Ambulance schools, fire services and hospital skills rooms need an adult airway management training mannequin with a lung simulator. Trainees tilt the head, lift the jaw, pass tubes by mouth or nose and ventilate by bag. Instructors need healthy, stiff and narrowed lungs, vocal cord spasm on command, and air entering the stomach above about 20 cmH2O. The class must also see the throat's anatomy outside the head. Tidal volume must be readable from the bedside.

The buyer is a specialist maker selling through dealers at about €2,000, which leaves €450 for parts and labour. It moulds plastics and rubber. Its injection presses take parts up to 200 mm across, and it has no electronics bench.

The trainer is used indoors on tables, often without a socket nearby. It is rinsed with soapy water after class, and worn soft parts are renewed by the user's technician.

| Subject | Target or limit |
|---|---|
| Volume | 2,000 a year |
| Stored size, lung empty, loose hoses and accessories aside | 870 × 400 × 275 mm |
| Mass | 8 kg |
| Pull on laryngoscope, up and toward the chest | 150 N without damage |
| Pose held against | neck 5 N m, head tilt 3 N m, head turn 1 N m |
| Movement | neck raised 15°, head back 40° on the neck, turn 40° each way |
| Mouth opening at incisors | at least 40 mm |
| Warning of leverage on upper front teeth | at 15 to 25 N |
| Lung volume | at least 600 ml |
| Compliance | 40 to 60 ml/cmH2O healthy, 15 or less at the stiffest |
| Resistance at 1 l/s | from 10 or less to 40 cmH2O or more |
| Must accept | oral tube 10.9 mm outside, nasal tube 10.2 mm, size 3 curved blade, ISO 5356-1 connectors |

**Design reasoning**

**1. What the loads mean**

A mask pressed on with 30 N acts 153 mm from the neck's pivot, which makes 4.6 N m. That explains the 5 N m target. The 150 N blade pull is a strength case: at about 7.2 kg on the board, with the centre of mass estimated 435 mm from the head end, the trainer lifts there at 71 × 339 / 534 = 45 N unless something holds it. With a friction of 0.3 at the pads it slides sooner, at 0.3 × 71 / (0.6 + 0.3 × 0.8) = 25 N. A hard pull could then drag it off the table, so two bought screw clamps over the front pads hold the board's head end to the table, at the cost of quick setting up. At 150 N they share (150 × 534 − 71 × 339) / 758 = 74 N. Screwed to about 200 N each, and with a friction of 0.3 at the pads, they also hold 0.3 × (400 + 71 − 120) = 105 N against the pull's 90 N toward the chest. They come in the box and may weigh 0.2 kg each; the model that follows leaves them out.

With no electronics bench and often no socket, everything works by hand, spring or air.

**2. Where the lung goes**

The simulator stands behind the shoulders on the same board.
- Beside the shoulders, its 250 mm frame and their 216 mm would need 466 mm of the 400 allowed.
- Under a full chest shell, its scale would be hidden, and the shell would grow by about 310 mm.

The board is 360 × 790 × 8 mm ABS and ends flush with the frame. One of 686 mm would save 0.3 kg, but a hand leaning on the end of the overhanging frame would tip the trainer at about 68 × 249 / 120 = 141 N. With the rear pads 16 mm from the end, that takes 71 × 339 / 16 = 1,500 N.

**3. A neck that rises easily and doesn't sink**

Two pivots 119 mm apart let the neck rise 20° and the head tilt back 47°. A plain friction hinge that holds 5 N m also resists lifting with 5 N m, or 42 N at the skull base. That nearly lifts the trainer. One-way torque hinges give way at 0.6 N m, or 5 N. They are bought ready set: 8 N m at the neck and 6 N m at the head.

At full tilt, skin and throat pull the head forward with about 2 N m. A 3 N m hinge would leave 3 − 2 = 1 N m there, whereas this one leaves 6 − 3 = 3 N m even if that pull is half as strong again. Its barrel is as long as the neck hinge's and ends 37 mm from the middle, where the skin's inside is about 55 mm out. Its arm bears on a skull rib 15 mm from the pivot with 6 / 0.015 = 400 N. The rib is 4 mm thick, and over about 10 mm of root it sees 400 / 40 = 10 MPa in shear.

The bone between them is glass-filled nylon, with moulded horns and a tail as end stops. The whole neck turns on a ledge in the end ring, braked by 3 mm felt squeezed to 2 mm.

**4. A throat that follows the head**

Full tilt draws the throat toward the crown by an estimated 56 mm. A throat fixed to the neck would have to stretch that far. Instead it rides in an acetal slider with 60 mm of travel that way and 12 mm toward the chest. The slider's stirrup closes round gullet and windpipe, so the blade's lift goes into rigid parts. Its floor backs the gullet when the cricoid is pressed.

**5. Jaw and tooth warning**

The nylon jaw hangs on two 7.5 mm pins in slots, so it opens 22° and can be thrust forward 10 mm. Wide open, the incisor tips stand 45 mm apart, or 42 mm with the jaw thrust forward.

The upper arch rocks against two 12 N snap domes. They lie 34 mm from its pivot and the incisors 49 mm, so it clicks at 24 × 34 / 49 = 17 N. A switch and buzzer would need a battery and a trade that the maker lacks.

**6. Spasm by air**

A pull cord to the vocal cords would cross the turning, bending and sliding joints. A 3 mm air line needs only slack. The cords are one thin silicone sleeve, and air around it presses it shut. At an estimated 0.7 bar, a 20 ml syringe with a 19 mm bore needs 20 N.

**7. One throat, used twice**

The demonstration throat on its stand uses the same airway, cords, tongue, lower teeth, cartilage and trachea as the head. The cost aim decides this: a second anatomy would need six more moulds. These moulds make 4,000 parts a year each.

**8. A lung with three stiffnesses**

Weights on a bellows give constant pressure, whereas a lung's pressure rises with volume. So springs load a hinged plate. The bellows has a mean radius of 61 mm and sits 145 mm from the hinge. At 24° it takes 117 cm² × 14.5 cm × 0.42 = 710 ml.

One cmH2O on the plate makes 166 N mm. At 500 ml the soft pair adds 2 × 0.4 N/mm × 17 mm × 55 mm = 750 N mm, or 4.5 cmH2O. The bellows' own spring should add about as much, for roughly 50 ml/cmH2O. Two 3 N/mm springs are parked on the axle. One moved to the plate's bar gives about 20 ml/cmH2O, and both give 11 to 13. The bar's end runs along a scale with a mark each 100 ml.

A brass plug turns one of four orifices, 4.3 to 8 mm, to the inlet. Taking a flow factor of 0.75, they drop about 50 to 5 cmH2O at 1 l/s.

**9. Hoses**

Two 15 mm hoses leave the windpipe, join in a Y piece and continue as one 22 mm hose to the selector. The gullet hose, 16 × 22 mm, lies in 70 mm bends and ends in a bought 20 cmH2O valve for the stomach bag. There are no cables.

**10. How the pieces are made**

- Shoulder block: 216 × 203 mm is over the 200 mm limit, so it is rotationally moulded PVC with routed openings. The board is routed from sheet.
- End ring (192 mm), skull halves, bracket, jaw, teeth: injection moulded, with draft, and with windows or slides where undersides must be formed.
- Skin and throat: moulded silicone, soft enough to peel off undercut cores. The skin is 321 mm long and the rubber stomach bag 232 mm, both over the presses' limit, so another process for each has to be settled with the maker.
- Lung frame, plate and cheeks: laser-cut and folded. Holes for the plate's rods are drilled after folding, so that they line up.
- Selector: turned brass. Lung feet: aluminium bar, faced and tapped. Springs: coiled stainless wire.
- Bought: torque hinges, snap domes, hoses, Y piece, valve, syringe, roller clamp, table clamps and fasteners.

**11. Assembly and renewal**

1. Bond cords and tongue into the airway, fit teeth and cartilage, pass the slider on, then bond in the trachea.
2. Screw on the jaw, fit the air elbows and bond in the hoses.
3. Run the slider onto the neck bone, fit its stop screw, bond on the palate, already fitted with upper teeth, tooth rocker and nasal ducts, and leak-test.
4. Close the skull halves round jaw and tooth rocker. Fit hinges, bracket, cuff and skin.
5. Screw the block to the board from below and fit the end ring.
6. Pass the neck in from the crown side. Fit felt and keeper through the ring.
7. Mount the lung, then push on hoses and accessories.

For service, the skin's neck is drawn out of the block, its hook-and-loop lap peeled open and the skin rolled up. Skin and lining are bonded at the lips, so they are washed by flushing and renewed together. That costs more per renewal but keeps the lips tight.

**12. Check against the brief**

| Target | Verdict |
|---|---|
| 2,000 a year | To be tested: the processes for the skin and the stomach bag are still to be settled. The others suit it, but capacity isn't proven |
| 870 × 400 × 275 mm | Met: 790 × 360 × 245 mm. The full lung's plate rises to about 300 mm in use |
| 8 kg | About 7.5 kg estimated, or 7.9 kg with the two table clamps; to be weighed |
| 150 N pull | To be tested. The neck bone's tail sees about 60 MPa; the trainer needs its table clamps above 25 N |
| Neck 5 N m | Hinge rated 8 N m. Weight and skin take about 2.3, leaving 5.7 N m, so the rating's tolerance must be agreed with the hinge's maker; its ABS bracket to be tested |
| Head tilt 3 N m | Hinge rated 6 N m. At full tilt the pull of skin and throat leaves about 6 − 2 = 4 N m, or 3 N m if it is half as strong again; the skull's ABS ribs that take the torque are to be tested |
| Head turn 1 N m | Felt brake estimated at 1 N m; to be tested |
| Movement | Met: 20°, 47° and 45° each way. The head's own roll lifts the neck, leaving 27° back to the trunk |
| Mouth 40 mm | Met: 45 mm |
| Tooth warning 15 to 25 N | 17 N worked; about 22 N expected with the cheeks drawn wide; to be tested |
| Lung 600 ml | Met: 710 ml |
| Volume read from the bedside | Not met: the marks are 0.3 mm wide, 4 mm apart and unnumbered, and seen level from the left the lung hose hides most of them. They must be bolder and numbered, and the hose rerouted |
| Compliance | About 50, 20 and 11 to 13; to be tested, since the bellows makes half of the softest rate |
| Resistance | About 5 to 50 cmH2O; to be tested |
| Tubes, blade, connectors | Connectors met by standard tapers. Tubes fit by size, with 0.1 mm to spare at the soft 11 mm glottis and 0.8 mm at the 11 mm nostrils; their passage and the blade are to be tried |
| Stomach at 20 cmH2O | Met by the valve's rating |
| Spasm on command | To be tested: the closing pressure is an estimate |
| Rinsing, renewal by the technician | To be tested: a renewal needs bonding at the lips and a new leak test |
| €450 | Not costed: every part and the assembly time must be priced before release. Served by the shared throat moulds and the lack of electronics |

Three more weak spots remain. The stiff settings swell the bellows' folds, so the scale reads low there; the error has to be measured, and the scale given marks for each setting. Bending the head forward works against its hinge: with the head's own weight it takes about (6 + 0.8) / 0.182 = 37 N at the crown, where the trainer lifts at 71 × 339 / 711 = 34 N unless it is clamped or held. Against rising and tilting back the hinges hold only 0.6 N m, so the buyer is to be asked whether the pose must hold that way too.

design.py (build123d, millimetres) builds the pieces and their assembly, and ends with product, the parts list, where each made piece names the folder of its shop programs. Its other words: bodies: what moves as one, the first standing still; joins: how the copies of a body hold; joints: a tree, each at 0 in the pose drawn; after: joints that move first; holds_by: the pair that keeps a setting, or hand, or load; flexible: thin and springy; stops: copies that meet at the end of a range; springs: their two ends; cables: drawn only; order: each copy with the way it comes from, and how far; show: about six seconds of the product at work; comes_out: pulls right out; beside: lies by the product; slings: cloth or cord fast to two bodies; bends: pressed aside as the other moves; in_place: wound, tied or threaded where it sits; limbs: a latch, tab or flap that bends as part of its piece; carries: the load of its use; yearly: how many are made in a year; spec: the ratings, loads, sizes and flows of such a product; turn: leaves its place by turning; drives: what moves each axis. Part 1 of 4:

FILE: design.py
"""Airway management trainer: head and shoulders on a board, with a bellows lung simulator and a throat model."""

import functools
import math
from bisect import bisect
from itertools import accumulate

from build123d import *


SIDES = (-1, 1)

# ---------------------------------------------------------------- board
BOARD_W, BOARD_L, BOARD_T, BOARD_R = 360, 790, 8, 12
PAD_H, PAD_IN = 2, 16  # rubber pads under the board
BOARD_TOP = PAD_H + BOARD_T
NOTCH_W, NOTCH_D, NOTCH_R = 220, 20, 7
BOARD_HOLE, BOARD_SINK = 5.5, 11.4  # for M5 countersunk screws

# ---------------------------------------------------------------- mannequin: x from its midline, y from the board's head end, z from the table
HEAD_TURN = 8
AXIS_Z = 121  # middle of neck, neck opening and end ring
END_Y = 480  # end face of the shoulder block
BLOCK_WALL, BLOCK_FLOOR = 5, 22
NECK_HOLE_D, END_HOLE_D = 137, 148
RING_INSERT_D = 5  # holes for M4 inserts
NECK_FACE_Y, NECK_FACE_LEAN = 363, 0.2

# Rows of a sculpted body: y, half width, back, widest line, front, fullness in front, fullness behind.
# The block's rows end in the half width over its flat sides.
BLOCK_ROWS = [
    (NECK_FACE_Y, 76, 47, 118, 195, 2.0, 2.0, 108),
    (365, 94, 41, 108, 198, 2.0, 2.2, 108),
    (371, 110, 36, 100, 201, 2.1, 2.5, 108),
    (383, 122, 31, 96, 205, 2.2, 3.0, 108),
    (402, 130, 24, 95, 213, 2.4, 4.5, 108),
    (420, 133, BLOCK_FLOOR, 95, 220, 2.6, 7.0, 108),
    (450, 133, BLOCK_FLOOR, 95, 225, 2.8, 9.0, 108),
    (472, 131, BLOCK_FLOOR, 95, 224, 3.0, 9.0, 108),
]
BLOCK_EDGE_R, BLOCK_CREASE, BLOCK_HEEL = 8, 7, 22  # the flat sides blend over so much into shoulder and underside

SKIN_WALL, SKIN_END_Y = 2, 384
HEAD_ROWS = [
    (63, 3, 111, 115, 119, 2.0, 2.0),
    (64, 14, 97, 115, 132, 2.0, 2.0),
    (68, 31, 76, 114, 151, 2.1, 2.1),
    (76, 47, 57, 112, 166, 2.2, 2.2),
    (89, 61, 41, 110, 178, 2.3, 2.2),
    (111, 74, 26, 108, 191, 2.4, 2.2),
    (134, 80, 19, 108, 201, 2.4, 2.2),
    (147, 81, 17, 110, 204, 2.4, 2.2),
    (161, 81, 17, 113, 208, 2.35, 2.2),
    (180, 80, 18, 119, 218, 2.2, 2.2),
    (200, 77, 20, 126, 228, 2.0, 2.2),
    (218, 75, 24, 130, 232, 1.95, 2.2),
    (238, 72, 31, 133, 233, 1.95, 2.2),
    (251, 69, 38, 134, 233.5, 1.9, 2.15),
    (264, 66, 50, 134, 236, 1.82, 2.1),
    (277, 63, 62, 133, 232, 1.75, 2.1),
    (285, 62, 63, 131, 220, 1.78, 2.1),
    (294, 61, 61, 129, 207, 1.9, 2.1),
    (310, 62, 57, 127, 200, 2.0, 2.1),
    (332, 63, 54, 124, 198, 2.0, 2.05),
    (356, 66, 53.5, 122, 191, 2.0, 2.0),
    (372, 67.5, 53.5, AXIS_Z, 188.5, 2.0, 2.0),
    (SKIN_END_Y, 67.5, 53.5, AXIS_Z, 188.5, 2.0, 2.0),
]
# The nose: y, height over the face, half width.
NOSE = [(138, 0, 9), (148, 1.5, 8), (158, 7, 8.5), (168, 14.5, 10), (177, 21, 11.5), (184, 22.5, 12.5), (190, 18, 12.5), (196, 8, 11), (202, 0, 9)]
# Ridges and furrows: height, width, line. On the face the line is (x, y), on the side of the head (y, z).
FACE_FORMS = [
    (-4.5, 9, [(19, 152), (32, 149), (47, 152)]),  # eye socket
    (3.0, 17, [(42, 183), (50, 180)]),  # cheekbone
    (-1.5, 9, [(24, 282), (0, 288)]),  # hollow under the chin
]
FACE_LINES = [
    (4.5, 8, [(28, 155), (37, 156)]),  # eyelid
    (-1.8, 1.7, [(19, 157), (26, 160), (37, 161), (48, 159)]),  # closed eye
    (1.4, 3.2, [(13, 137), (26, 135), (42, 137), (56, 144)]),  # brow
    (6.5, 6.5, [(13, 186), (15, 192)]),  # wing of the nose
    (-1.0, 4, [(23, 194), (32, 213), (37, 231)]),  # fold beside the mouth
    (4.5, 5.5, [(0, 218.5), (7, 217.5), (16, 220), (23, 224)]),  # upper lip
    (3.5, 5, [(0, 241), (12, 240), (22, 237)]),  # lower lip
    (-0.8, 2.5, [(0, 204), (0, 212)]),  # philtrum
    (1.5, 9, [(0, 266), (9, 266)]),  # chin
    (2.5, 9, [(0, 318), (0, 330)]),  # Adam's apple
]
SIDE_LINES = [
    (2.0, 13, [(240, 160), (257, 174), (267, 196)]),  # jaw line
    (1.2, 14, [(255, 120), (300, 146), (335, 168)]),  # neck muscle
]
HAIR_T, LOCK_H, LOCK_W, LOCK_L, LOCKS = 0.8, 1.7, 5.2, 26, 105
FRINGE = (2, 8, 6)  # the hair rises in a roll round brow and temples: its height, its distance from the hairline, and its half width
HAIRLINE = [(90, 200), (88, 168), (90, 143), (100, 141), (118, 151), (150, 158), (176, 159), (176, 150), (160, 140), (158, 118), (172, 101), (200, 98), (232, 84), (250, 55), (254, 0)]
# The ear's outline (y, z), how far it stands off there, and the height of its inner fold.
# Its rings run from the root over the rim and the fold to the hollow: size, share of the stand-off, lift, share of the fold.
EAR = [(231, 157, 5, 0), (237, 148, 7, 1.5), (232, 133, 9, 3), (214, 116, 12, 4.5), (191, 107, 14, 5), (172, 112, 14, 4), (166, 126, 12, 3.5), (174, 142, 8, 0.5), (190, 147, 4, 0), (205, 145, 3, 2), (218, 151, 3, 0)]
EAR_HOLLOW = (202, 133)
EAR_RINGS = [(0.84, 0, -2, 0), (0.92, 0.3, 0, 0), (1.02, 0.75, 0.5, 0), (0.93, 1, 1.5, 0), (0.81, 0.9, 1.2, 0), (0.74, 0.55, 0.7, 0), (0.63, 0.45, 0.6, 0.9), (0.5, 0.38, 0.6, 1.1), (0.4, 0.2, 0.6, 0.2), (0.2, 0, 1, 0)]
MOUTH = [(0, 222.5), (13, 223.5), (23, 227.5), (26.5, 231), (23, 234.5), (13, 236.5), (0, 237)]
NOSTRIL_X, NOSTRIL_Y, NOSTRIL_W, NOSTRIL_L, NOSTRIL_Z = 9, 192, 11, 12, 214

# End ring, and the swivel on which the neck turns in it
RING_D, RING_T, RING_WALL = 192, 3.5, 2.5
SKIRT_R, SKIRT_DRAFT = 73, 1  # outside, under the flange
LEDGE_Y, LEDGE_T, LEDGE_R = 424.2, 3.5, 60  # bearing ledge at the skirt's foot
RING_SCREWS = [(sx * 62, AXIS_Z + sz * 56) for sx in SIDES for sz in SIDES]
SOCKET_X, SOCKET_Z, SOCKET_D, SOCKET_BORE, SOCKET_L = 37, AXIS_Z + 53, 14, 8.5, 18
HOOK_X, HOOK_Z, HOOK_W = 77, AXIS_Z + 16, 6
TURN_RANGE, TURN_PLAY = 45, 0.8
BULKHEAD_Y, BRACKET_WALL = 424, 3.5
TROUGH_R, TROUGH_Y, TROUGH_SIDE_Y, WEB_Y = 54, 377, 398, 386  # a trough and a web box in the bracket's lugs; where each ends toward the crown
# Just inside the block the skin laps over a cuff, on hook-and-loop tape. Drawn out of the neck opening by hand, the lap is peeled open and the skin rolled up to the ears
LAP_R, TAPE_W, TAPE_T = 65.8, 10, 1
# The cuff's pleats fold inward, so that they pass the neck opening at 134 across. They hold 77 where full tilt draws up to 69, and pull the skin back in with about 10 N
CUFF_T, PLEATS, PLEAT_PITCH, CREST_R, VALLEY_R = 1.2, 4, 6.4, 66.4, 55.6  # the radii of the wall's middle
STEP_Y, STEP_H, SEAT_R, CUFF_END_Y, CUFF_BEAD = 412.5, 1.5, 63, 423.5, (3, 1.5)  # a tie holds the cuff between a step of the bracket and its own bead, given by length and height
TIE_W, TIE_T, TIE_BITE = 4.8, 1.3, 0.4  # both cable ties; they are drawn so far into the rubber
BULKHEAD_HOLE = [(-24, 99, 10), (24, 99, 10), (38, 150, 16), (22, 172, 12), (-22, 172, 12), (-38, 150, 16)]
FELT_T, FELT_GAP = 3, 2  # the felt ring that brakes the swivel is squeezed by a third
KEEPER_Y, KEEPER_T, KEEPER_R, KEEPER_BORE_R, KEEPER_TAB = LEDGE_Y + LEDGE_T + FELT_GAP, 3, 64, 52, 10
KEEPER_SCREWS = [(side * x, AXIS_Z + z) for x, z in ((43, 26), (30, -40)) for side in SIDES]
FOOT_X, FOOT_Y, FOOT_W, FOOT_L, FOOT_PITCH = 50, 447, 18, 58, 34
FOOT_SCREWS = [(sx * FOOT_X, FOOT_Y + sy * FOOT_PITCH / 2) for sx in SIDES for sy in SIDES]
STRIP_W, STRIP_L, STRIP_T, STRIP_TAP = 16, 48, 5, 5  # a tapped strip in the block takes the two screws of each foot
CATCH_X, CATCH_Y, CATCH_SLOT_W, CATCH_SLOT_L, CATCH_WELL = -115, 408, 7, 54, (18, 38, 5)
CATCH_WINDOW = (7.5, 2.1)  # a hole through the board at the slot's end: its length and corner
CATCH_SEAT, CATCH_PEG_Y, CATCH_PEG_D = (14, 3), 47, 5  # length and depth of the seat of its root
PILOT, CLEAR, BOSS_D = 2.8, 3.8, 7.5  # for 3.5 mm tapping screws

# Neck bone with its two hinges, as (y, z)
BEND, BEND_RANGE = (364, 86), 20
TILT, TILT_BACK, TILT_FORWARD = (245, 92), 47, 15  # the head rolls back on the board and lifts the neck by 0.42 of its tilt; at the end it lies 27 degrees back
BONE_HALF, BONE_WALL, HUB_R = 7, 2.6, 9
TAIL_L, TAIL_RISE, TAIL_R, HORN_L, HORN_R = 34, 3, 6, 21, 6
LUG_IN, LUG_OUT, LUG_R = 7.25, 10.5, 11.5
VERTEBRAE = [282, 303, 324, 345]
# Both pivots are one-way torque hinges, set at their maker's. Each gives way with 0.6 N m as the head tilts back and the neck rises, so that about 2 N m tilt the head from lying.
# The neck's holds 8 N m, against 2.3 of weight and skin and 4.6 of a mask pressed on with 30 N; the head's holds 6, against 2 to 3 of skin and throat and 3 from outside
TORQUE_D, TORQUE_PILOT, TORQUE_SQUARE, TORQUE_PIN, TORQUE_ARM_T, TORQUE_PLAY, TORQUE_KNURL = 18, 14, 10, 6, 4, 0.1, 0.1
BEND_UNIT, TILT_UNIT = (26, 32, 8), (26, 16, 18)  # the barrel's length, the arm's reach, and the height of its tip

# The throat rides on a rail of the neck bone, in a slider whose stirrup holds the windpipe down. Full tilt draws it 56 toward the crown
RAIL_LEAN, RAIL_HALF, RAIL_T, RAIL_PLAY, RAIL_GROOVE = 5, 14, 3, 0.2, (9.6, 6.8)  # the groove passes the stud's head: its width, and its floor under the gullet
THROAT_BACK, THROAT_RUN = 12, 60  # toward the chest and toward the crown
SLIDER_T, SLIDER_ENDS, SLIDER_HOLE, HOOK_IN, STIRRUP_L, STIRRUP_H = 2.8, (-28, 7), 5.5, 7.5, 8, 55.8  # the runners' ends lie so far from the stud
RAIL_SCREW = (SLIDER_ENDS[0] - THROAT_RUN - 3.05, -10)  # its head is the stop toward the crown

# Skull
SKULL_GAP, SKULL_WALL, SKULL_BACK_Y, SKULL_BACK_Z = 0.5, 2.5, 228, 114
SKULL_SIDE = [(40, -10), (SKULL_BACK_Y, -10), (SKULL_BACK_Y, 150, 10), (208, 184, 10), (206, 208, 6), (180, 211, 3), (178, 240), (40, 240)]
SKULL_RIB, HORN_PITCH, HORN_RIB_T, RIB_T = 36, 18, 2.5, 1.8  # two stout ribs back the rear wall where the horns meet it
SKULL_SCREWS = [(132, 187, 105), (77, 112, 180), (180, 32, 270)]  # y, z, and the way that the pocket opens

# Jaw
JAW, JAW_THRUST, JAW_OPEN, JAW_SHUT = (212, 138), 10, 22, 8.5  # wide open, the incisors stand 45 apart
JAW_PIN_D, JAW_HALF, JAW_T, JAW_FLANGE = 7.5, 62, 3.5, 11
# Each pin passes through the floor of a pocket in the skull, and a screw and a large washer keep it there
JAW_PLAY, JAW_FLOOR, JAW_WASHER = 0.4, 3, (4.3, 12, 1)
JAW_PIN_END = JAW_HALF + JAW_FLOOR + 2 * JAW_PLAY
HEEL_L, HEEL_R = 20, 3.5  # a heel behind each pin meets a wall in the skull when the mouth is wide open, at any thrust

# Airway: y from the front of its rim, z from the underside of the pharynx
AIRWAY_Y, AIRWAY_Z, AIRWAY_WALL = 230, 119, 2.5
MOUTH_ROW, ROOF_Y, FLOOR_Y = (0, 42, 3, 68, 108, 2.1, 2.4), -20.5, 31
RIM = [(14, 115), (13, 106, 12), (1, 84, 20), (0, 68, 25), (9, 42, 30), (11, 18, 14), (20, -5)]
# The palate laps over the airway's rim, and is bonded along its last 7. In front of that each cheek is pleated: outward at the side, and inward at the mouth's corner,
# where the skin leaves no room. There the wall is 53 long and the open mouth draws it to 63; at the side it is longer than it is drawn
PALATE_WALL, PALATE_PLAY, PALATE_END_Y, LIP_FLANGE, LIP_FLANGE_T = 1.5, 0.1, 23, 3, 1.5
CHEEK_PLEAT_Y, CHEEK_PITCH, CHEEK_FLANK = -13.7, 7.5, 0.75
# From the roof on, a valley and a crest in turn, each as (z, depth)
CHEEK_CREST = [(0, 0), (12, 0), (45, 4.5), (66, 6.5), (78, 6), (86, 3.5), (93, 0), (110, 0)]
CHEEK_LEVEL = [(0, 0), (110, 0)]
CHEEK_FOLDS = [[(0, 0), (74, 0), (84, -4), (91, -6), (97, -6), (101, -4), (105, 0), (110, 0)], CHEEK_CREST, [(0, 0), (74, 0), (84, -4), (91, -6), (95, -6), (99, 0), (110, 0)], CHEEK_CREST,
               CHEEK_LEVEL, CHEEK_CREST, CHEEK_LEVEL, [(0, 0), (12, 0), (45, 3.5), (66, 4.5), (80, 3.5), (92, 1.5), (100, 0), (110, 0)]]
TUBE_RAMP = [(3, 2), (15, 2), (15, 6.5)]  # on the back of the throat; it leads a nasal tube over the airway's rim
ANCHOR_Y, ANCHOR_L, ANCHOR_T, ANCHOR_W = 215, 8, 3, 12  # the tab by which the skull holds the palate
ROOT_ROWS = [(26, 21, 40, 68, 97), (35, 21, 40, 68, 96), (44, 20, 40, 66, 90), (51, 16.5, 42, 63, 81), (55, 10.5, 48, 61, 72), (56.5, 3, 57, 60.5, 64)]
ROOT_ROOM = [(25, 15.5, 45.5, 68, 91), (30, 15.5, 45.5, 68, 91), (36, 18, 45.5, 68, 92.5), (44, 17, 45.5, 66, 86.5), (50, 13, 47, 63, 78), (53, 7, 52.5, 61, 68.5), (53.8, 2.5, 58, 60.5, 63)]
PHARYNX_ROWS = [(24, 27, 5, 24, 44), (40, 26, 1.5, 20, 40), (55, 21.5, 0, 15, 30), (70, 17, -1, 9, 18.8), (100, 14.5, -4, 6, 16), (130, 13.4, -8, 3.5, 15), (150, 13.4, -12.4, 1, 14.4), (163, 13.4, -12.4, 1, 14.4)]
GULLET_Y, GULLET_D, GULLET_BORE, HOSE_BEND_R = 151, 22, 16, 70  # where the hose ends in the gullet; its sizes, and the radius that it lies in
LARYNX_ROWS = [(18, 12, 17, 29, 41.5), (34, 14, 16, 29, 42), (48, 15.5, 17, 31, 45), (60, 16, 19.5, 35, 50), (72, 15.5, 21.8, 37, 52), (95, 13.5, 22.6, 36, 49), (112, 12, 23, 35, 47), (124, 12, 23, 35, 47)]
INLET = [(10, 50), (21, 50), (22, 38, 5), (40, 27, 10), (43, 10), (10, 10)]  # cut away, leaving the epiglottis
ARYTENOIDS = [(3, 40.5, 19.3, 3), (7.6, 39, 21.8, 2.5)]  # the knobs on the inlet's rear rim: x, y, z, radius
SPASM_Y, SPASM_Z, SPASM_D, SPASM_X, SPASM_HOLE, LINE_D = 53, 31, 12, 22, 2.5, 3
# The cords are a thin sleeve, bonded at both ends in a seat of the larynx. Air round it presses the whole glottis shut, from 0.4 bar
CORD_Z, CORD_LEAN, CORD_SEAT, CORD_L, CORD_FLANGE, CORD_BORE, CORD_T = 32.5, 14, (24, 21), 22, 4, 18, 0.8
GLOTTIS_W, CORD_RANGE = 11, 24
# A blind stud on the gullet's back is buttoned into the stand, or into the throat's slider, which it only has to carry along
STUD_Y, STUD_Z, STUD_LEAN, STUD_D, STUD_L, STUD_HEAD = 120, -7.7, 8, 5, 3.3, (9, 3)
GRIP, BOND = 0.6, 0.1  # holes in rubber are so much smaller than what they hold, or so much larger than what is bonded in them
TONGUE_ROWS = [(7, 3, 66, 71, 76), (8.5, 10, 55, 70, 85), (13, 16, 47, 69, 91), (20, 18, 44, 68, 92.5), (FLOOR_Y - AIRWAY_WALL, 18, 43.5, 68, 92.5)]
FURROW = (1.2, 0.6)  # width and depth
PAPILLA, PAPILLAE = (1.4, 0.6), [(8.6, (21, 23)), (10, (20, 21.5, 23)), (12, (20, 21.5, 23))]  # knobs on its root: radius and height; y of each row, and places in 24ths of the half section
CARTILAGE_ROWS = [(71, 21.5, 19.2, 34, 68, 1.45, 2.8), (88, 20.5, 19.7, 34, 66, 1.45, 2.6), (98, 18.5, 20, 34, 59, 1.7, 2.4), (105, 16, 20.3, 35, 54, 2, 2.2), (116, 15, 20.7, 35, 52, 2, 2.1), (124, 13.7, 21.3, 35, 48.7, 2, 2)]
OBLIQUE = (1.8, 94, 33)  # a raised wedge on each side of the thyroid: its height, and the y and z of its tip
CARTILAGE_WALL, WINDOW_Y, WINDOW_W, WINDOW_L = 2, 107, 17, 7
TRACHEA_Y, TRACHEA_Z, TRACHEA_D, TRACHEA_BORE, TRACHEA_L = 124, 35, 23, 15, 37
BRONCHUS_ANGLE, BRONCHUS_L, BRONCHUS_D = 25, 42, 19.5
PIP = (5, 0.8, 27)  # a round pip on each bronchus: diameter, height, and distance from the fork
TRACHEA_LAP, PLUGGED, HOSE_CUFF_D = 12, 14, 15.6  # how deep the trachea sits in the larynx, and a hose in its socket; the small hoses' cuffs
# Teeth: x, z, width along the arch, depth across it
LOWER_TEETH = [(2.8, 98.5, 6.2, 5), (8.2, 97.3, 6.4, 5.2), (13.4, 94.3, 7.2, 6), (17.8, 89.3, 7.6, 7), (21.2, 83, 8, 8), (24, 74.8, 10.6, 9.5), (26, 65, 10.8, 9.5)]
UPPER_TEETH = [(4.2, 100, 9, 6), (11.5, 98, 7.4, 5.6), (17.2, 93.8, 8, 7), (21.2, 87.8, 7.6, 8), (23.8, 81.3, 7.6, 8.4), (25.8, 73, 10.8, 10), (27, 63.5, 10, 9.6)]
TOOTH_H, GUM_Y, POST_D = 12, 20, 7
GUM_SWELL, GUM_FURROW = 1, 1.2  # the gum swells round each tooth, and is furrowed between them
TAB_W, TAB_T = 10, 2
LOWER_POST, UPPER_POST = LOWER_TEETH[6][:2], UPPER_TEETH[5][:2]

# Tooth alarm: the upper arch rocks on a carrier, whose two snap domes click against the skull at 17 N on the incisors, and at about 22 with the cheeks drawn wide open
ROCKER, ROCKER_T, ROCKER_HALF, ROCKER_PIN_D, ROCKER_RANGE = (205.5, 170), 3, 31, 5, 1.85
ROCKER_BACK = ROCKER[0] - ROCKER_T / 2
DOME_X, DOME_Z, DOME_D, DOME_H, DOME_T, DOME_GAP = 18.5, 204, 16, 0.95, 0.15, 0.3
NUB_W, PRESS_Y, REST_X, REST_Z = 3, 200.7, 20, 159

# Nasal ducts, for a tube of 7.5 bore and 10.2 outside: straight down from the nostril, and then in one arc through the palate onto the back of the throat
DUCT_D, DUCT_BORE, DUCT_X, DUCT_Y, DUCT_SEAT, SLEEVE_D = 16, 13, 9.5, 191.5, 6, 21
DUCT_KNEE_Z, DUCT_BEND_R, DUCT_ARC = 175, 45, 70  # the arc is cut off at the palate's inner face
DUCT_BARB = [(0, -3.5), (0.8, -3.5), (0.8, -2.5), (0, 0)]  # height over the duct, and z from its end
COLLAR_W, COLLAR_L, COLLAR_T, SHELF_Y = 18.8, 20, 1.5, 201.6  # a pair of collars holds a duct in the skull's shelf, which ends at this y
DUCT_FOOT = (125.5, 154)  # its flange is bonded on the palate's roof between these heights

# Throat model on its stand
MODEL_X, MODEL_Y, MODEL_Z = 127, 60, 33
STAND_Y, STAND_L, STAND_W, STAND_WALL = 24, 140, 56, 2

STEEL_T, STEEL_R, ALU_T, ALU_R = 2, 2, 3, 3
DECK_Z, DECK_LEFT, DECK_RIGHT, DECK_FRONT, DECK_REAR = 102, -102, 72, 515, 790
LEG_W, LEG_YS, LEG_SPLAY, LEG_FOOT = 24, (527, 650), 10, 28
PILLAR_D, PILLAR_H, PILLAR_TAP, PILLAR_DRILL, LEG_HOLE, CHEEK_HOLE = 25, 40, 11, 14, 5.5, 4.5
PILLARS = [(x, y) for x in (DECK_LEFT - LEG_SPLAY - 16, DECK_RIGHT + LEG_SPLAY + 16) for y in LEG_YS]
LUNG_Y, BASE_R, BASE_H, BASE_WALL, PORT_Z, PORT_END = 625, 54, 48, 3, 22, 70
BEAD_H, BEAD_Z = 1, BASE_H - 1.5  # a bead round its rim keeps the tied bellows on
BASE_SCREW_R, GATE_HOLE = 36, 6  # the hole in the deck clears the stub of the base's gate
BELLOWS_R, BELLOWS_WAIST_R, BELLOWS_T, FOLDS, LIP_H = 67.5, 54.5, 1.5, 7, 11  # the radii of the wall's middle
BELLOWS_TOP_R, BELLOWS_TOP_RISE = 48, 3  # the flat top that is bonded to the plate, and its height over the last crest
PLATE_Z, PLATE_HALF, PLATE_REAR, FLANGE_FRONT, FLANGE_H = 213, 40, 782, 695, 19
PLATE_NOSE, PLATE_SHOULDER = 556, (54, 606)
HINGE, LIFT_RANGE, BAR_R = (770, 201), 24, 65  # 24 degrees of lift hold 700 ml
ROD_D, ROD_HOLE, CLIP_GROOVE_D, CLIP_GROOVE_W, CLIP_T = 6, 6.2, 5, 0.8, 0.7
CHEEK_X, CHEEK_FOOT, CHEEK_FRONT, CHEEK_REAR = PLATE_HALF + 0.3, 22, 728, 785
CHEEK_SCREWS = [(side * (CHEEK_X + 15), y) for side in SIDES for y in (CHEEK_FRONT + 10, CHEEK_REAR - 10)]
# Springs as x, outside diameter, wire, coils, and stretch with the lung empty; they are wound open, without initial tension.
# With the bellows the soft pair gives about 50 ml/cmH2O, from 3 cmH2O. The stiff pair is parked on the axle: one moved to the bar makes it 20, from 4, and both 13, from 6.
SOFT_SPRING, STIFF_SPRING = (30, 8, 1, 64, 2), (54, 13, 2, 35, 1.5)
ANCHOR = (HINGE[0] - BAR_R / 2, 116)  # the springs' lower bar lies as far from the plate's bar as from the axle
SPRING_SPAN = math.dist(ANCHOR, HINGE) + CLIP_GROOVE_D  # inside the hooks, which go round the bars in their grooves
# ISO 5356-1, 22 mm: the cone's tip, length and taper, the socket's mouth, and how deep a cone is wrung in
CONE_D, CONE_L, CONE_TAPER, SOCKET_MOUTH, CONE_IN = 22, 20, 1 / 40, 22.37, 16
SMALL_MOUTH = 15.47  # ISO 5356-1, 15 mm socket
BARREL_D, BARREL_L, PLUG_D, PLUG_L, PLUG_BORE, INLET_AT, INLET_SEAT_D = 30, 38, 18, 36, 12, 24, 14
SPIGOT_STUB, SPIGOT_STUB_D, SPIGOT_COLLAR, SPIGOT_COLLAR_D, SPIGOT_BORE = 5.5, INLET_SEAT_D - 0.06, 4, 24, 11
STEM_D, STEM_L, KNOB_D, KNOB_L = 12, 27, 25, 7
SEAL_AT, KEEP_AT = 12, 5.5
ORIFICES, MARK_DEPTH = [4.8, 4.3, 8, 5.6], 1  # 33, 50, 5 and 20 cmH2O at 1 l/s
MARKS = [2.5, 2, 4, 3]  # a dimple in the knob for each: the one that faces the inlet is in use

# Stomach: y from its blunt end
STOMACH_AT, STOMACH_WAY, STOMACH_WALL, SHEET_T = (212, -80), -103, 1.5, 1.5
STOMACH_ROWS = [(7, 54, -3, 1, 6), (12, 68, -8, 1, 11), (29, 79, -12, 1, 17), (58, 79, -14, 1, 20), (95, 57, -12, 1, 18), (124, 26, -8, 1, 11), (146, 17, -6, 1, 3.4), (176, 17, -6, 1, 3.4),
                (197, 15, -6, 5, 16), (210, 13, 0, 14, 26.5), (218, 12.5, 2, 14.5, 27), (232, 12.5, 2, 14.5, 27)]
STOMACH_PLAN = [(86, 0, 22), (86, 80, 50), (24, 134, 35), (24, 204, 10), (14, 224, 3)]  # the bonded seam lies between this outline and the rows
STRAPS = [(-86, -20, 30), (-132, -40, 40), (-262, -66, 4), (-258, -83, 4), (-118, -54, 40), (-62, -26, 30), (-55, 0, 8),
          (12, 0, 8), (16, -22, 16), (38, -58, 20), (40, -100, 3), (62, -100, 3), (60, -54, 20), (38, -20, 16), (41, 0, 8)]
TAB, TABS = (40, 22, 3, 3), [(-243, -71, 12), (51, -90, 0)]  # the straps' doubled ends: length, width, corner and thickness; x, y and angle of each
STRAP_STUD = (-100, -35.5)
# Under the clamp the neck lies flat, 0.4 open. Two rings, stretched by half, press the bars with 21 N on two crowned beads, which shut it with 0.2 MPa; a squeeze of the bag gives 0.01
PINCH_Y, PINCH_L, PINCH_W, PINCH_T, PINCH_GAP, BAND_T, BAND_Y = 161, 60, 16, 4, 4.8, 2, 3.2
PATCH, PINCH_BEAD = (34, 26, 3.6), (28, 1.6, 4.4, 0.55)  # the neck's patch: width, length, top; a bead: length, width, top at its ends, crown


# ---------------------------------------------------------------- sculpted bodies
def eased(rows, at, places):
    """The row at a place between the given ones, on curves that pass through them and never overshoot."""
    k = min(max(bisect(places, at) - 1, 0), len(rows) - 2)

    def rate(i):
        return [(b - a) / (places[i + 1] - places[i]) for a, b in zip(rows[i], rows[i + 1])]

    def slope(i):
        if i in (0, len(rows) - 1):
            return rate(min(i, len(rows) - 2))
        return [2 * p * q / (p + q) if p * q > 0 else 0 for p, q in zip(rate(i - 1), rate(i))]

    h = places[k + 1] - places[k]
    t = (at - places[k]) / h
    return [(1 + 2 * t) * (1 - t) ** 2 * a + t * (1 - t) ** 2 * h * p + t * t * (3 - 2 * t) * b + t * t * (t - 1) * h * q for a, b, p, q in zip(rows[k], rows[k + 1], slope(k), slope(k + 1))]


def spaced(rows, step):
    """Rows at steps along the surface; the step is a length, or a function of y."""
    places = [0, *accumulate(math.hypot(b[0] - a[0], max(abs(b[i] - a[i]) for i in (1, 2, 4))) for a, b in zip(rows, rows[1:]))]
    marks = [0]
    while marks[-1] < places[-1]:
        marks.append(marks[-1] + (step(eased(rows, marks[-1], places)[0]) if callable(step) else step))
    return [eased(rows, m * places[-1] / marks[-1], places) for m in marks]


def half_section(row, count, crowd=0.0, lean=0.0):
    """Points of one row from front to back on the +x side; crowd draws them toward the front, lean is draft from the middle plane."""
    y, half, back, mid, front, full_front, full_back, *flat = row
    fine = []
    for k in range(241):
        c, s = math.cos(k * math.pi / 240), abs(math.sin(k * math.pi / 240))
        high, power = (front - mid, full_front) if c > 0 else (back - mid, full_back)
        r = (abs(c) ** power + s**power) ** (-1 / power)
        x, z = half * r * s, high * r * abs(c)
        if flat:
            crease = BLOCK_CREASE + (BLOCK_HEEL - BLOCK_CREASE) * ramp(-c, 0, 0.5)
            x -= max(x - flat[0], 0) + max(crease - abs(x - flat[0]), 0) ** 2 / (4 * crease)
        fine.append((x, mid + z * (1 - lean * x / abs(high))))
    run = [0, *accumulate(math.dist(a, b) for a, b in zip(fine, fine[1:]))]
    points = []
    for k in range(count + 1):
        s = run[-1] * (k / count - crowd * math.sin(math.pi * k / count) / math.pi)
        i = min(bisect(run, s) - 1, 239)
        t = (s - run[i]) / (run[i + 1] - run[i])
        points.append(Vector(fine[i][0] + t * (fine[i + 1][0] - fine[i][0]), y, fine[i][1] + t * (fine[i + 1][1] - fine[i][1])))
    return points


def other_side(p):
    return Vector(-p.X, p.Y, p.Z)


def pushed(net, by):
    """The net moved along its outward normals by a length, or by a function of point and normal. The end rows stay flat."""
    out = []
    for i, row in enumerate(net):
        before, after = net[max(i - 1, 0)], net[min(i + 1, len(net) - 1)]
        wide = [other_side(row[1]), *row, other_side(row[-2])]
        normals = [(wide[j + 2] - wide[j]).cross(after[j] - before[j]).normalized() for j in range(len(row))]
        out.append([p + n * (by(p, n) if callable(by) else by) for p, n in zip(row, normals)])
    for i in (0, -1):
        shift = sum(q.Y - p.Y for p, q in zip(net[i], out[i])) / len(net[i])
        lean = (net[i][0].Y - net[i][-1].Y) / (net[i][0].Z - net[i][-1].Z)
        out[i] = [Vector(q.X, p.Y + shift + lean * (q.Z - p.Z), q.Z) for p, q in zip(net[i], out[i])]
    return out


def loop(points):
    return Wire([Edge.make_spline(points, periodic=True, parameters=list(range(len(points) + 1)))])


def lofted(net):
    """The solid through a net and its mirror image, with flat ends."""
    sections = [Edge.make_spline(row, tangents=[(row[1].X, 0, 0), (-row[-2].X, 0, 0)], parameters=list(range(len(row))), scale=False) for row in net]
    side = Shell.make_loft([Wire([section]) for section in sections]).face()
    rims = [edge for edge in side.edges() if abs((edge @ 0.5).X) > 0.1]
    return Solid(Shell([side, side.mirror(Plane.YZ), *(Face(Wire([rim, rim.mirror(Plane.YZ)])) for rim in rims)]))


def softened(rings, count):
    """So many rings at even steps, with the corners between the given ones cut off: a loft through uneven steps bulges."""
    for _ in range(2):
        rings = [rings[0], *([p + (q - p) * t for p, q in zip(a, b)] for a, b in zip(rings, rings[1:]) for t in (0.25, 0.75)), rings[-1]]
    run = [0, *accumulate(sum((q - p).length for p, q in zip(a, b)) for a, b in zip(rings, rings[1:]))]
    spots = [(bisect(run, s := run[-1] * k / count) - 1, s) for k in range(count)]
    return [*([p + (q - p) * ((s - run[i]) / (run[i + 1] - run[i])) for p, q in zip(rings[i], rings[i + 1])] for i, s in spots), rings[-1]]


def net_of(rows, step, count, **form):
    return [half_section(row, count, **form) for row in spaced(rows, step)]


def off_line(point, line):
    """Distance from a point to a chain of straight lines."""
    nearest = math.inf
    for a, b in zip(line, line[1:]):
        way = [v - u for u, v in zip(a, b)]
        t = min(max(sum((p - u) * w for p, u, w in zip(point, a, way)) / sum(w * w for w in way), 0), 1)
        nearest = min(nearest, math.dist(point, [u + t * w for u, w in zip(a, way)]))
    return nearest


def relief(point, lines):
    return sum(height * math.exp(-((off_line(point, line) / width) ** 2)) for height, width, line in lines)


def ramp(value, low, high):
    t = min(max((value - low) / (high - low), 0), 1)
    return t * t * (3 - 2 * t)


# ---------------------------------------------------------------- head skin
def head_row(y):
    return eased(HEAD_ROWS, y, [row[0] for row in HEAD_ROWS])


def head_side(y, z):
    """x of the bare head's side."""
    _, half, back, mid, front, full_front, full_back = head_row(y)
    share, power = ((z - mid) / (front - mid), full_front) if z > mid else ((mid - z) / (mid - back), full_back)
    return half * max(1 - share**power, 0) ** (1 / power)


def face_form(p, n):
    return relief((p.X, p.Y), FACE_FORMS) * ramp(p.Z, 150, 180)


def hair_cover(p):
    """1 on the hair, 0 on bare skin."""
    crossings = sum((a[1] > p.Z) != (b[1] > p.Z) and p.Y < a[0] + (p.Z - a[1]) * (b[0] - a[0]) / (b[1] - a[1]) for a, b in zip(HAIRLINE, HAIRLINE[1:]))
    return ramp(off_line((p.Y, p.Z), HAIRLINE) * (1 if crossings % 2 else -1), -2, 3)


@functools.cache
def hair_locks():
    """Short locks, spread like a sunflower's seeds, that sweep back from the brow."""
    locks = []
    for k in range(LOCKS):
        down = math.acos(1 - 1.75 * (k + 0.5) / LOCKS)
        y = 160 - 97 * math.cos(down)
        p = half_section(head_row(max(y, HEAD_ROWS[0][0])), 60)[round(60 * (k * 0.618 % 1))]
        n = Vector(p.X / 81, (p.Y - 160) / 97, (p.Z - 112) / 95).normalized()
        comb = Vector(0.35, 0.25 - 0.9 * ramp(p.Z, 130, 175), -1)
        way = (comb - n * comb.dot(n)).normalized().rotate(Axis((0, 0, 0), n), 50 * (k * 0.414 % 1) - 25) * (LOCK_L / 2)
        locks.append([tuple(p - way - n), tuple(p + way.cross(n) * 0.15), tuple(p + way - n)])
    return locks


def skin_relief(p, n):
    height = face_form(p, n) + relief((p.X, p.Y), FACE_LINES) * ramp(p.Z, 150, 180) + relief((p.Y, p.Z), SIDE_LINES)
    if cover := hair_cover(p):
        here = tuple(p)
        near = [math.exp(-((off_line(here, lock) / LOCK_W) ** 2) - (math.dist(here, lock[1]) / (0.6 * LOCK_L)) ** 4) for lock in hair_locks() if math.dist(here, lock[1]) < LOCK_L]
        roll_h, roll_at, roll_w = FRINGE
        roll = roll_h * math.exp(-(((off_line((p.Y, p.Z), HAIRLINE) - roll_at) / roll_w) ** 2)) * ramp(p.Z, 125, 150) * ramp(p.Y, 165, 145)
        height += cover * (HAIR_T + roll + LOCK_H * max(near, default=0) * ramp(p.Y, 63, 64))
    return height


def nose_lift(p):
    if not (NOSE[0][0] < p.Y < NOSE[-1][0] and p.Z > 180):
        return Vector()
    _, height, half = eased(NOSE, p.Y, [row[0] for row in NOSE])
    return Vector(0, 0, height * math.exp(-(abs(p.X / half) ** 2.4)))


@functools.cache
def head_outside():
    net = net_of(HEAD_ROWS, lambda y: 4.4 - 2.4 * ramp(y, 115, 135) + 1.5 * ramp(y, 240, 255) + 5 * ramp(y, 290, 320), 72, crowd=0.55)
    return lofted([[q + nose_lift(p) for p, q in zip(*rows)] for rows in zip(net, pushed(net, skin_relief))])


@functools.cache
def head_inside():
    net = pushed(net_of([*HEAD_ROWS[:-1], (SKIN_END_Y - 1, *HEAD_ROWS[-1][1:])], 5.5, 24, crowd=0.4), lambda p, n: face_form(p, n) - SKIN_WALL)
    return lofted(net)


@functools.cache
def ear():
    cy, cz = EAR_HOLLOW
    rings = [[Vector(head_side(cy, cz) - 10, cy + 0.75 * (y - cy), cz + 0.75 * (z - cz)) for y, z, *_ in EAR]]
    for size, share, lift, fold in EAR_RINGS:
        spots = [(cy + size * (y - cy), cz + size * (z - cz), share * stand + lift + fold * ridge) for y, z, stand, ridge in EAR]
        rings.append([Vector(head_side(y, z) + out, y, z) for y, z, out in spots])
    rings.append([Vector(head_side(cy, cz) + 1, cy + 0.08 * (y - cy), cz + 0.08 * (z - cz)) for y, z, *_ in EAR])
    return Solid.make_loft([loop(ring) for ring in softened(rings, 24)])


def mouth_prism(grow, low):
    """The lips' opening, widened by grow, from the height low upward."""
    middle = (MOUTH[0][1] + MOUTH[-1][1]) / 2
    side = [Vector(x * (1 + grow / MOUTH[3][0]), y + grow * (y - middle) / (MOUTH[-1][1] - middle), low) for x, y in MOUTH]
    return Solid.extrude(Face(loop([*side, *map(other_side, side[-2:0:-1])])), (0, 0, 60))


def lip_flange():
    """The lips' sleeve ends in a flange that is bonded all round behind the palate's wall, so that the lower lip goes with the jaw"""
    return mouth_prism(SKIN_WALL + LIP_FLANGE, 205) & (mouth_wall(PALATE_PLAY) - mouth_wall(-LIP_FLANGE_T)).moved(IN_HEAD)


@functools.cache
def head_room():
    """The hollow of the skin, less the sleeves that join lips and nostrils to the airway."""
    with BuildPart() as room:
        add(head_inside())
        add(rod((0, SKIN_END_Y - TAPE_W, AXIS_Z), (0, 1, 0), TAPE_W + 1, 2 * LAP_R))  # seat of the loop tape
        add(mouth_prism(SKIN_WALL, 205) - mouth_wall(-LIP_FLANGE_T / 2).moved(IN_HEAD), mode=Mode.SUBTRACT)
        add(lip_flange(), mode=Mode.SUBTRACT)
        add([rod((side * DUCT_X, DUCT_Y, NOSTRIL_Z - DUCT_SEAT), (0, 0, 1), 50, SLEEVE_D) for side in SIDES], mode=Mode.SUBTRACT)
    return room.part


def nostrils():
    with BuildPart() as holes:
        with BuildSketch(Plane.XY.offset(NOSTRIL_Z)):
            with Locations(*[(side * NOSTRIL_X, NOSTRIL_Y) for side in SIDES]):
                Ellipse(NOSTRIL_W / 2, NOSTRIL_L / 2)
        extrude(amount=50)
    return holes.solids()


def duct_seats():
    """Each has a groove for its duct's barb"""
    r, low = (DUCT_D - GRIP) / 2, -DUCT_SEAT - 1
    seat = turned([(0, low), (r, low), *((r + out, z) for out, z in DUCT_BARB), (0, 0)])
    return [seat.moved(Pos(side * DUCT_X, DUCT_Y, NOSTRIL_Z)) for side in SIDES]


@functools.cache
def head_surface():
    with BuildPart() as head:
        add(head_outside())
        add([ear(), ear().mirror(Plane.YZ)])
    return head.part


def make_head_skin():
    """It is bonded to the airway's lining at the lips; the two are washed by flushing, and renewed together. Its neck opens from outside."""
    with BuildPart() as skin:
        add(head_surface())
        add(head_room(), mode=Mode.SUBTRACT)
        add([mouth_prism(0, 205), *nostrils(), *duct_seats()], mode=Mode.SUBTRACT)
    return skin.part


CUFF_R, CUFF_SEAT_R = LAP_R - 2 * TAPE_T - BOND, SEAT_R - 0.2 + CUFF_T  # outside, under the tapes and under the tie


def cuff_wall():
    """The corners (r, y) of the cuff's section, outside and inside, from the lap to the bead."""
    lap, step, seat, (bead_l, bead_h) = CUFF_R - CUFF_T / 2, SEAT_R + STEP_H + CUFF_T / 2, CUFF_SEAT_R - CUFF_T / 2, CUFF_BEAD
    radii = [lap, *[CREST_R, VALLEY_R] * PLEATS, step]
    flanks = [(r, SKIN_END_Y + CUFF_T / 2 + BOND + k * PLEAT_PITCH / 2) for k, pair in enumerate(zip(radii, radii[1:])) for r in pair]
    line = [(lap, SKIN_END_Y - TAPE_W), *flanks, (step, STEP_Y + 0.3), (seat, STEP_Y + 0.3 + step - seat), (seat, CUFF_END_Y)]
    corners = bent(line, CUFF_T, 0.7)
    inside, outside = corners[:len(line)], corners[:len(line) - 1:-1]
    bead = [(CUFF_SEAT_R, CUFF_END_Y - bead_l), (CUFF_SEAT_R + bead_h, CUFF_END_Y - bead_l, 0.7), (CUFF_SEAT_R + bead_h, CUFF_END_Y)]
    return [*outside[:-1], *bead], inside


def make_neck_cuff():
    """50 Shore A. Its first crest shields the skin's edge from the neck opening"""
    outside, inside = cuff_wall()
    with BuildPart() as cuff:
        add(round_neck(outside + inside[::-1]))
    return cuff.part


# ---------------------------------------------------------------- plain features
IN_HEAD = Pos(0, AIRWAY_Y, AIRWAY_Z)
CORDS = Pos(0, SPASM_Y, CORD_Z) * Rot(CORD_LEAN - 90, 0, 0)  # in the airway; z runs down the larynx
STUD = Pos(0, STUD_Y, STUD_Z) * Rot(-STUD_LEAN, 0, 0)  # in the airway; z = 0 is the face that it sits on
RAIL = IN_HEAD * Pos(0, STUD_Y, STUD_Z) * Rot(-RAIL_LEAN, 0, 0)  # in the neck; z = 0 is the slider's top
NECK_AXIS = Axis((0, 0, AXIS_Z), (0, 1, 0))


def across(y):
    """The plane at y, drawn in (x, z); it looks toward the crown."""
    return Plane.XZ.offset(-y)


def outline(corners):
    """A face from corners (u, v) or (u, v, radius)."""
    edges, ends = [], []
    for before, here, after in zip(corners[-1:] + corners[:-1], corners, corners[1:] + corners[:1]):
        p = Vector(here[:2])
        a, b = (Vector(before[:2]) - p).normalized(), (Vector(after[:2]) - p).normalized()
        radius, half = here[2] if len(here) > 2 else 0, math.acos(max(min(a.dot(b), 1), -1)) / 2
        reach = radius / math.tan(half)
        ends.append((p + a * reach, p + b * reach))
        if radius:
            edges.append(Edge.make_three_point_arc(ends[-1][0], p + (a + b).normalized() * (radius / math.sin(half) - radius), ends[-1][1]))
    edges += [Edge.make_line(a[1], b[0]) for a, b in zip(ends, ends[1:] + ends[:1]) if (a[1] - b[0]).length > 1e-6]
    face = Face(Wire(edges))
    return face if face.normal_at().Z > 0 else -face


def both_sides(corners):
    """The corners of a symmetric outline from those of its +u half."""
    return [*corners, *((-c[0], *c[1:]) for c in reversed(corners) if c[0])]


def bent(line, thickness, radius):
    """The corners of a bent sheet's section, from the corners of its middle line."""
    sides = []
    for side in (1, -1):
        corners = []
        for k, point in enumerate(line):
            ways = [(Vector(b) - Vector(a)).normalized() for a, b in zip(line[max(k - 1, 0):k + 1], line[max(k - 1, 0) + 1:k + 2])]
            normal = Vector(0, 0, side).cross(ways[0] + ways[-1]).normalized()
            spot = Vector(point) + normal * (thickness / 2 / abs(normal.cross(ways[0]).Z))
            corners.append((spot.X, spot.Y, 0 if len(ways) == 1 else radius + thickness * (side * ways[0].cross(ways[1]).Z < 0)))
        sides.append(corners)
    return sides[0] + sides[1][::-1]


def prism(corners, plane, height, draft=0):
    with BuildPart() as solid:
        with BuildSketch(plane):
            add(outline(corners))
        extrude(amount=height, taper=draft)
    return solid.part


def rod(start, way, length, d, draft=0):
    """A round bar from a point along a way; with draft it narrows toward its end."""
    plane = Plane(origin=start, z_dir=way)
    return Solid.make_cone(d / 2, d / 2 - length * math.tan(math.radians(draft)), length, plane) if draft else Solid.make_cylinder(d / 2, length, plane)


def turned(profile):
    """A body of revolution about z, from corners (r, z)."""
    with BuildPart() as solid:
        with BuildSketch(Plane.XZ):
            add(outline(profile))
        revolve(axis=Axis.Z)
    return solid.part


def round_neck(profile):
    """A body of revolution about the neck's axis, from corners (r, y)."""
    return Solid.revolve(outline(profile).moved(Pos(0, 0, AXIS_Z)), 360, NECK_AXIS)


def polar(centre, radius, angle):
    return centre[0] + radius * math.cos(math.radians(angle)), centre[1] + radius * math.sin(math.radians(angle))


def slope(degrees):
    return math.tan(math.radians(degrees))


def soft_net(rows, wall=0, past=(0, 0), full=2.2, step=4, count=7):
    """The net of a smooth body through rows, or with a wall the room in it; past moves its first and last row along y."""
    rows = [(*row, full, full)[:7] for row in rows]
    rows = [(y, half - wall, back + wall, mid, front - wall, *rest) for y, half, back, mid, front, *rest in rows]
    rows[0], rows[-1] = (rows[0][0] + past[0], *rows[0][1:]), (rows[-1][0] + past[1], *rows[-1][1:])
    return net_of(rows, step, count)


def soft_body(*sizes, **form):
    return lofted(soft_net(*sizes, **form))


def hollow_of(rows, wall, **form):
    """The room in a domed body."""
    middle = sum(row[0] for row in rows) / len(rows)
    tip = min(rows, key=lambda row: row[1])
    root = max(rows, key=lambda row: abs(row[0] - tip[0]))
    depth = 1 - (wall - 1) / abs(tip[0] - root[0])
    way = math.copysign(1, root[0] - middle)
    narrow, low = 1 - wall / root[1], 1 - 2 * wall / (root[4] - root[2])
    return soft_body([(root[0] + way + (y - root[0] - way) * depth, half * narrow, mid + (back - mid) * low, mid, mid + (front - mid) * low) for y, half, back, mid, front in rows], **form)


# ---------------------------------------------------------------- board
def board_outline():
    x, notch = BOARD_W / 2, NOTCH_W / 2
    return both_sides([(notch, NOTCH_D, NOTCH_R), (notch, 0, NOTCH_R), (x, 0, BOARD_R), (x, BOARD_L, BOARD_R), (notch, BOARD_L, NOTCH_R), (notch, BOARD_L - NOTCH_D, NOTCH_R)])


def catch_window():
    length, corner = CATCH_WINDOW
    return outline(both_sides([(CATCH_SLOT_W / 2, y, corner) for y in (0, length)])).moved(Pos(CATCH_X, CATCH_Y + CATCH_SLOT_L))


def make_board():
    (well_w, well_l, well_depth), (seat_l, seat_depth) = CATCH_WELL, CATCH_SEAT
    with BuildPart() as board:
        with BuildSketch(Plane.XY.offset(PAD_H)):
            add(outline(board_outline()))
            with Locations((CATCH_X, CATCH_Y + CATCH_PEG_Y)):
                Circle(CATCH_PEG_D / 2, mode=Mode.SUBTRACT)
        extrude(amount=BOARD_T)
        for length, depth in ((CATCH_SLOT_L + CATCH_WINDOW[0] / 2, seat_depth), (CATCH_SLOT_L - seat_l, well_depth)):
            with BuildSketch(Plane.XY.offset(BOARD_TOP)):
                with Locations((CATCH_X, CATCH_Y + length / 2)):
                    SlotOverall(length, CATCH_SLOT_W, rotation=90)
                with Locations((CATCH_X, CATCH_Y)):
                    SlotOverall(well_l, well_w, rotation=90)
            extrude(amount=-depth, mode=Mode.SUBTRACT)
        extrude(catch_window(), amount=BOARD_TOP, dir=(0, 0, 1), mode=Mode.SUBTRACT)
        with Locations(*[Pos(x, y, PAD_H) * Rot(180, 0, 0) for x, y in FOOT_SCREWS + PILLARS]):
            CounterSinkHole(BOARD_HOLE / 2, BOARD_SINK / 2, counter_sink_angle=90)
    return board.part


def make_board_catch():
    """A sprung tongue with a thumb pad and a barb."""
    top, seat = -0.5, -CATCH_SEAT[1]
    with BuildPart() as catch:
        with BuildSketch(Plane.XY.offset(seat)):
            add(outline(both_sides([(6.5, -6, 2), (6.5, 8, 3), (3.3, 12, 2), (3.3, CATCH_SLOT_L - 0.3, 3.2)])))
        extrude(amount=top - seat)
        r, end = CATCH_PEG_D / 2 - 0.12, seat - 4.7
        add(turned([(1, seat), (1, end), (r - 0.3, end), (r, end + 0.7), (r, seat)]).moved(Pos(0, CATCH_PEG_Y, 0)))  # peg
        add(prism([(14, top), (14.2, 0.9), (15.5, 0.9), (21, top)], Plane.YZ.offset(-1.5), 3))
    return catch.part

def make_block_foot():
    height = BLOCK_FLOOR - BOARD_TOP
    with BuildPart() as foot:
        with BuildSketch():
            RectangleRounded(FOOT_W, FOOT_L, 3)
        extrude(amount=height, taper=1)
        with BuildSketch():
            RectangleRounded(FOOT_W - 4.4, FOOT_L - 4.4, 1.2)
        extrude(amount=height - 2.2, taper=1, mode=Mode.SUBTRACT)
        for y in (-FOOT_PITCH / 2, FOOT_PITCH / 2):
            add(rod((0, y, height - 1), (0, 0, -1), height - 1, 10, 1))
            add(rod((0, y, 0), (0, 0, 1), height, 5.7, 0.5), mode=Mode.SUBTRACT)
    return foot.part


def strip_face(hole):
    with BuildSketch() as flat:
        RectangleRounded(STRIP_W, STRIP_L, 3)
        if hole:
            with GridLocations(0, FOOT_PITCH, 1, 2):
                Circle(hole / 2, mode=Mode.SUBTRACT)
    return flat.face()


def make_nut_strip():
    """Stuck on the block's floor at the bench, so that the feet are screwed on from below alone"""
    with BuildPart() as strip:
        extrude(strip_face(STRIP_TAP), amount=STRIP_T, dir=(0, 0, 1))
    return strip.part


# ---------------------------------------------------------------- shoulder block, end ring, swivel
@functools.cache
def block_body(wall=0):
    y, half, back, mid, front, *full, flat = BLOCK_ROWS[-1]
    rows = spaced(BLOCK_ROWS, 6)
    for angle in (22, 45, 68, 90):
        inset = BLOCK_EDGE_R * (1 - math.cos(math.radians(angle)))
        rows.append((y + BLOCK_EDGE_R * math.sin(math.radians(angle)), half - inset, back + inset, mid, front - inset, *full, flat - inset))
    net = [[p + Vector(0, NECK_FACE_LEAN * (p.Z - AXIS_Z) * max(y - p.Y, 0) / (y - NECK_FACE_Y), 0) for p in half_section(row, 60)] for row in rows]
    if wall:
        net = pushed(net, -wall)
        net[0] = [Vector(p.X, NECK_FACE_Y + wall * math.hypot(1, NECK_FACE_LEAN) + NECK_FACE_LEAN * (p.Z - AXIS_Z), p.Z) for p in net[0]]
        net[-1] = [Vector(p.X, END_Y - wall, p.Z) for p in net[-1]]
    return lofted(net)


def make_shoulder_block():
    """A closed shell, opened for the neck and the end ring."""
    with BuildPart() as block:
        add(block_body())
        add(block_body(BLOCK_WALL), mode=Mode.SUBTRACT)
        add(rod((0, END_Y + 1, AXIS_Z), (0, -1, 0), 12, END_HOLE_D), mode=Mode.SUBTRACT)
        add(rod((0, NECK_FACE_Y - 25, AXIS_Z), (0, 1, 0), 50, NECK_HOLE_D), mode=Mode.SUBTRACT)
        add([rod((x, END_Y + 1, z), (0, -1, 0), 9, RING_INSERT_D) for x, z in RING_SCREWS], mode=Mode.SUBTRACT)
        add([rod((x, y, BLOCK_FLOOR - 1), (0, 0, 1), 9, BOARD_HOLE) for x, y in FOOT_SCREWS], mode=Mode.SUBTRACT)
    return block.part


def under_socket(side, inner, outer, end):
    """A drafted bar between two radii, from a socket's underside down to y = end."""
    way, top = math.degrees(math.atan2(SOCKET_Z - AXIS_Z, side * SOCKET_X)), END_Y + RING_T - SOCKET_L
    corners = [polar(polar((0, AXIS_Z), r, way), SOCKET_D / 2 + 0.6, way + turn) for r, turn in ((inner, 90), (inner, -90), (outer, -90), (outer, 90))]
    return prism(corners, across(top), top - end, -0.6)


def ring_windows():
    """Openings in ledge and flange, through which the mould forms the undersides of sockets and hooks."""
    windows = []
    for side in SIDES:
        windows.append(under_socket(side, LEDGE_R - 5, SKIRT_R - 4.4, LEDGE_Y - 10))
        x0, x1 = side * (HOOK_X + 2.5), side * (HOOK_X + 14)
        windows.append(prism([(x0, HOOK_Z - 6, 2), (x1, HOOK_Z - 6, 4), (x1, HOOK_Z + 6, 4), (x0, HOOK_Z + 6, 2)], across(END_Y + RING_T + 4), RING_T + 5))
    return windows


def make_end_ring():
    """Flange with two hose sockets and two hooks; its skirt is the neck's bearing."""
    face, foot = END_Y + RING_T, SKIRT_R - (END_Y - LEDGE_Y) * slope(SKIRT_DRAFT)
    with BuildPart() as flange:
        add(round_neck([(LEDGE_R, LEDGE_Y), (foot, LEDGE_Y, 1), (SKIRT_R, END_Y), (RING_D / 2, END_Y), (RING_D / 2 - 0.1, face + 1), (RING_D / 2 - 0.6, face + 1.5), (RING_D / 2 - 2, face + 1.5), (RING_D / 2 - 2.6, face),
                        (SKIRT_R - RING_WALL, face, 1.5), (foot - RING_WALL, LEDGE_Y + LEDGE_T), (LEDGE_R, LEDGE_Y + LEDGE_T)]))
        for side in SIDES:
            add(rod((side * SOCKET_X, face - SOCKET_L, SOCKET_Z), (0, 1, 0), SOCKET_L, SOCKET_D, 0.6))
            add(rod((side * SOCKET_X, face, SOCKET_Z), (0, -1, 0), SOCKET_L, SOCKET_BORE, 0.6), mode=Mode.SUBTRACT)
            add(under_socket(side, SKIRT_R - 7, SKIRT_R - 2.4, LEDGE_Y + 1))
            hook = [(HOOK_X, face - 1), (HOOK_X + 2.5, face - 1), (HOOK_X + 2.5, face + 4), (HOOK_X + 10, face + 4), (HOOK_X + 9.9, face + 6.5, 1), (HOOK_X + 0.2, face + 6.5, 2)]
            add(prism([(side * c[0], *c[1:]) for c in hook], Plane.XY.offset(HOOK_Z - HOOK_W / 2), HOOK_W))
            # a stop for the keeper's tab
            way = -90 + side * TURN_RANGE
            inner, outer = polar((0, AXIS_Z), KEEPER_R + 0.8, way), polar((0, AXIS_Z), foot - 1.5, way)
            stop = [polar(end, KEEPER_TAB / 2 + out, way + side * 90) for end, out in ((inner, 0), (outer, 0), (outer, 5), (inner, 5))]
            add(prism(stop, across(KEEPER_Y + KEEPER_T), KEEPER_Y + KEEPER_T - LEDGE_Y - 1, -0.6))
        add(ring_windows(), mode=Mode.SUBTRACT)
        with Locations(*[Pos(x, face, z) * Rot(-90, 0, 0) for x, z in RING_SCREWS]):
            CounterSinkHole(2.25, 4.6, RING_T + 0.5, counter_sink_angle=90)
    return flange.part


def tail(bend):
    """Middle of the bone's tail at this bend of the neck."""
    return polar(BEND, math.hypot(TAIL_L, TAIL_RISE), math.degrees(math.atan2(TAIL_RISE, TAIL_L)) - bend)


def pivot_holes(pivot):
    """The right lug takes the torque hinge's pilot, and the left its pin."""
    return [rod((0, *pivot), (side, 0, 0), LUG_OUT + 1, d) for side, d in ((1, TORQUE_PILOT), (-1, TORQUE_PIN + TORQUE_PLAY))]
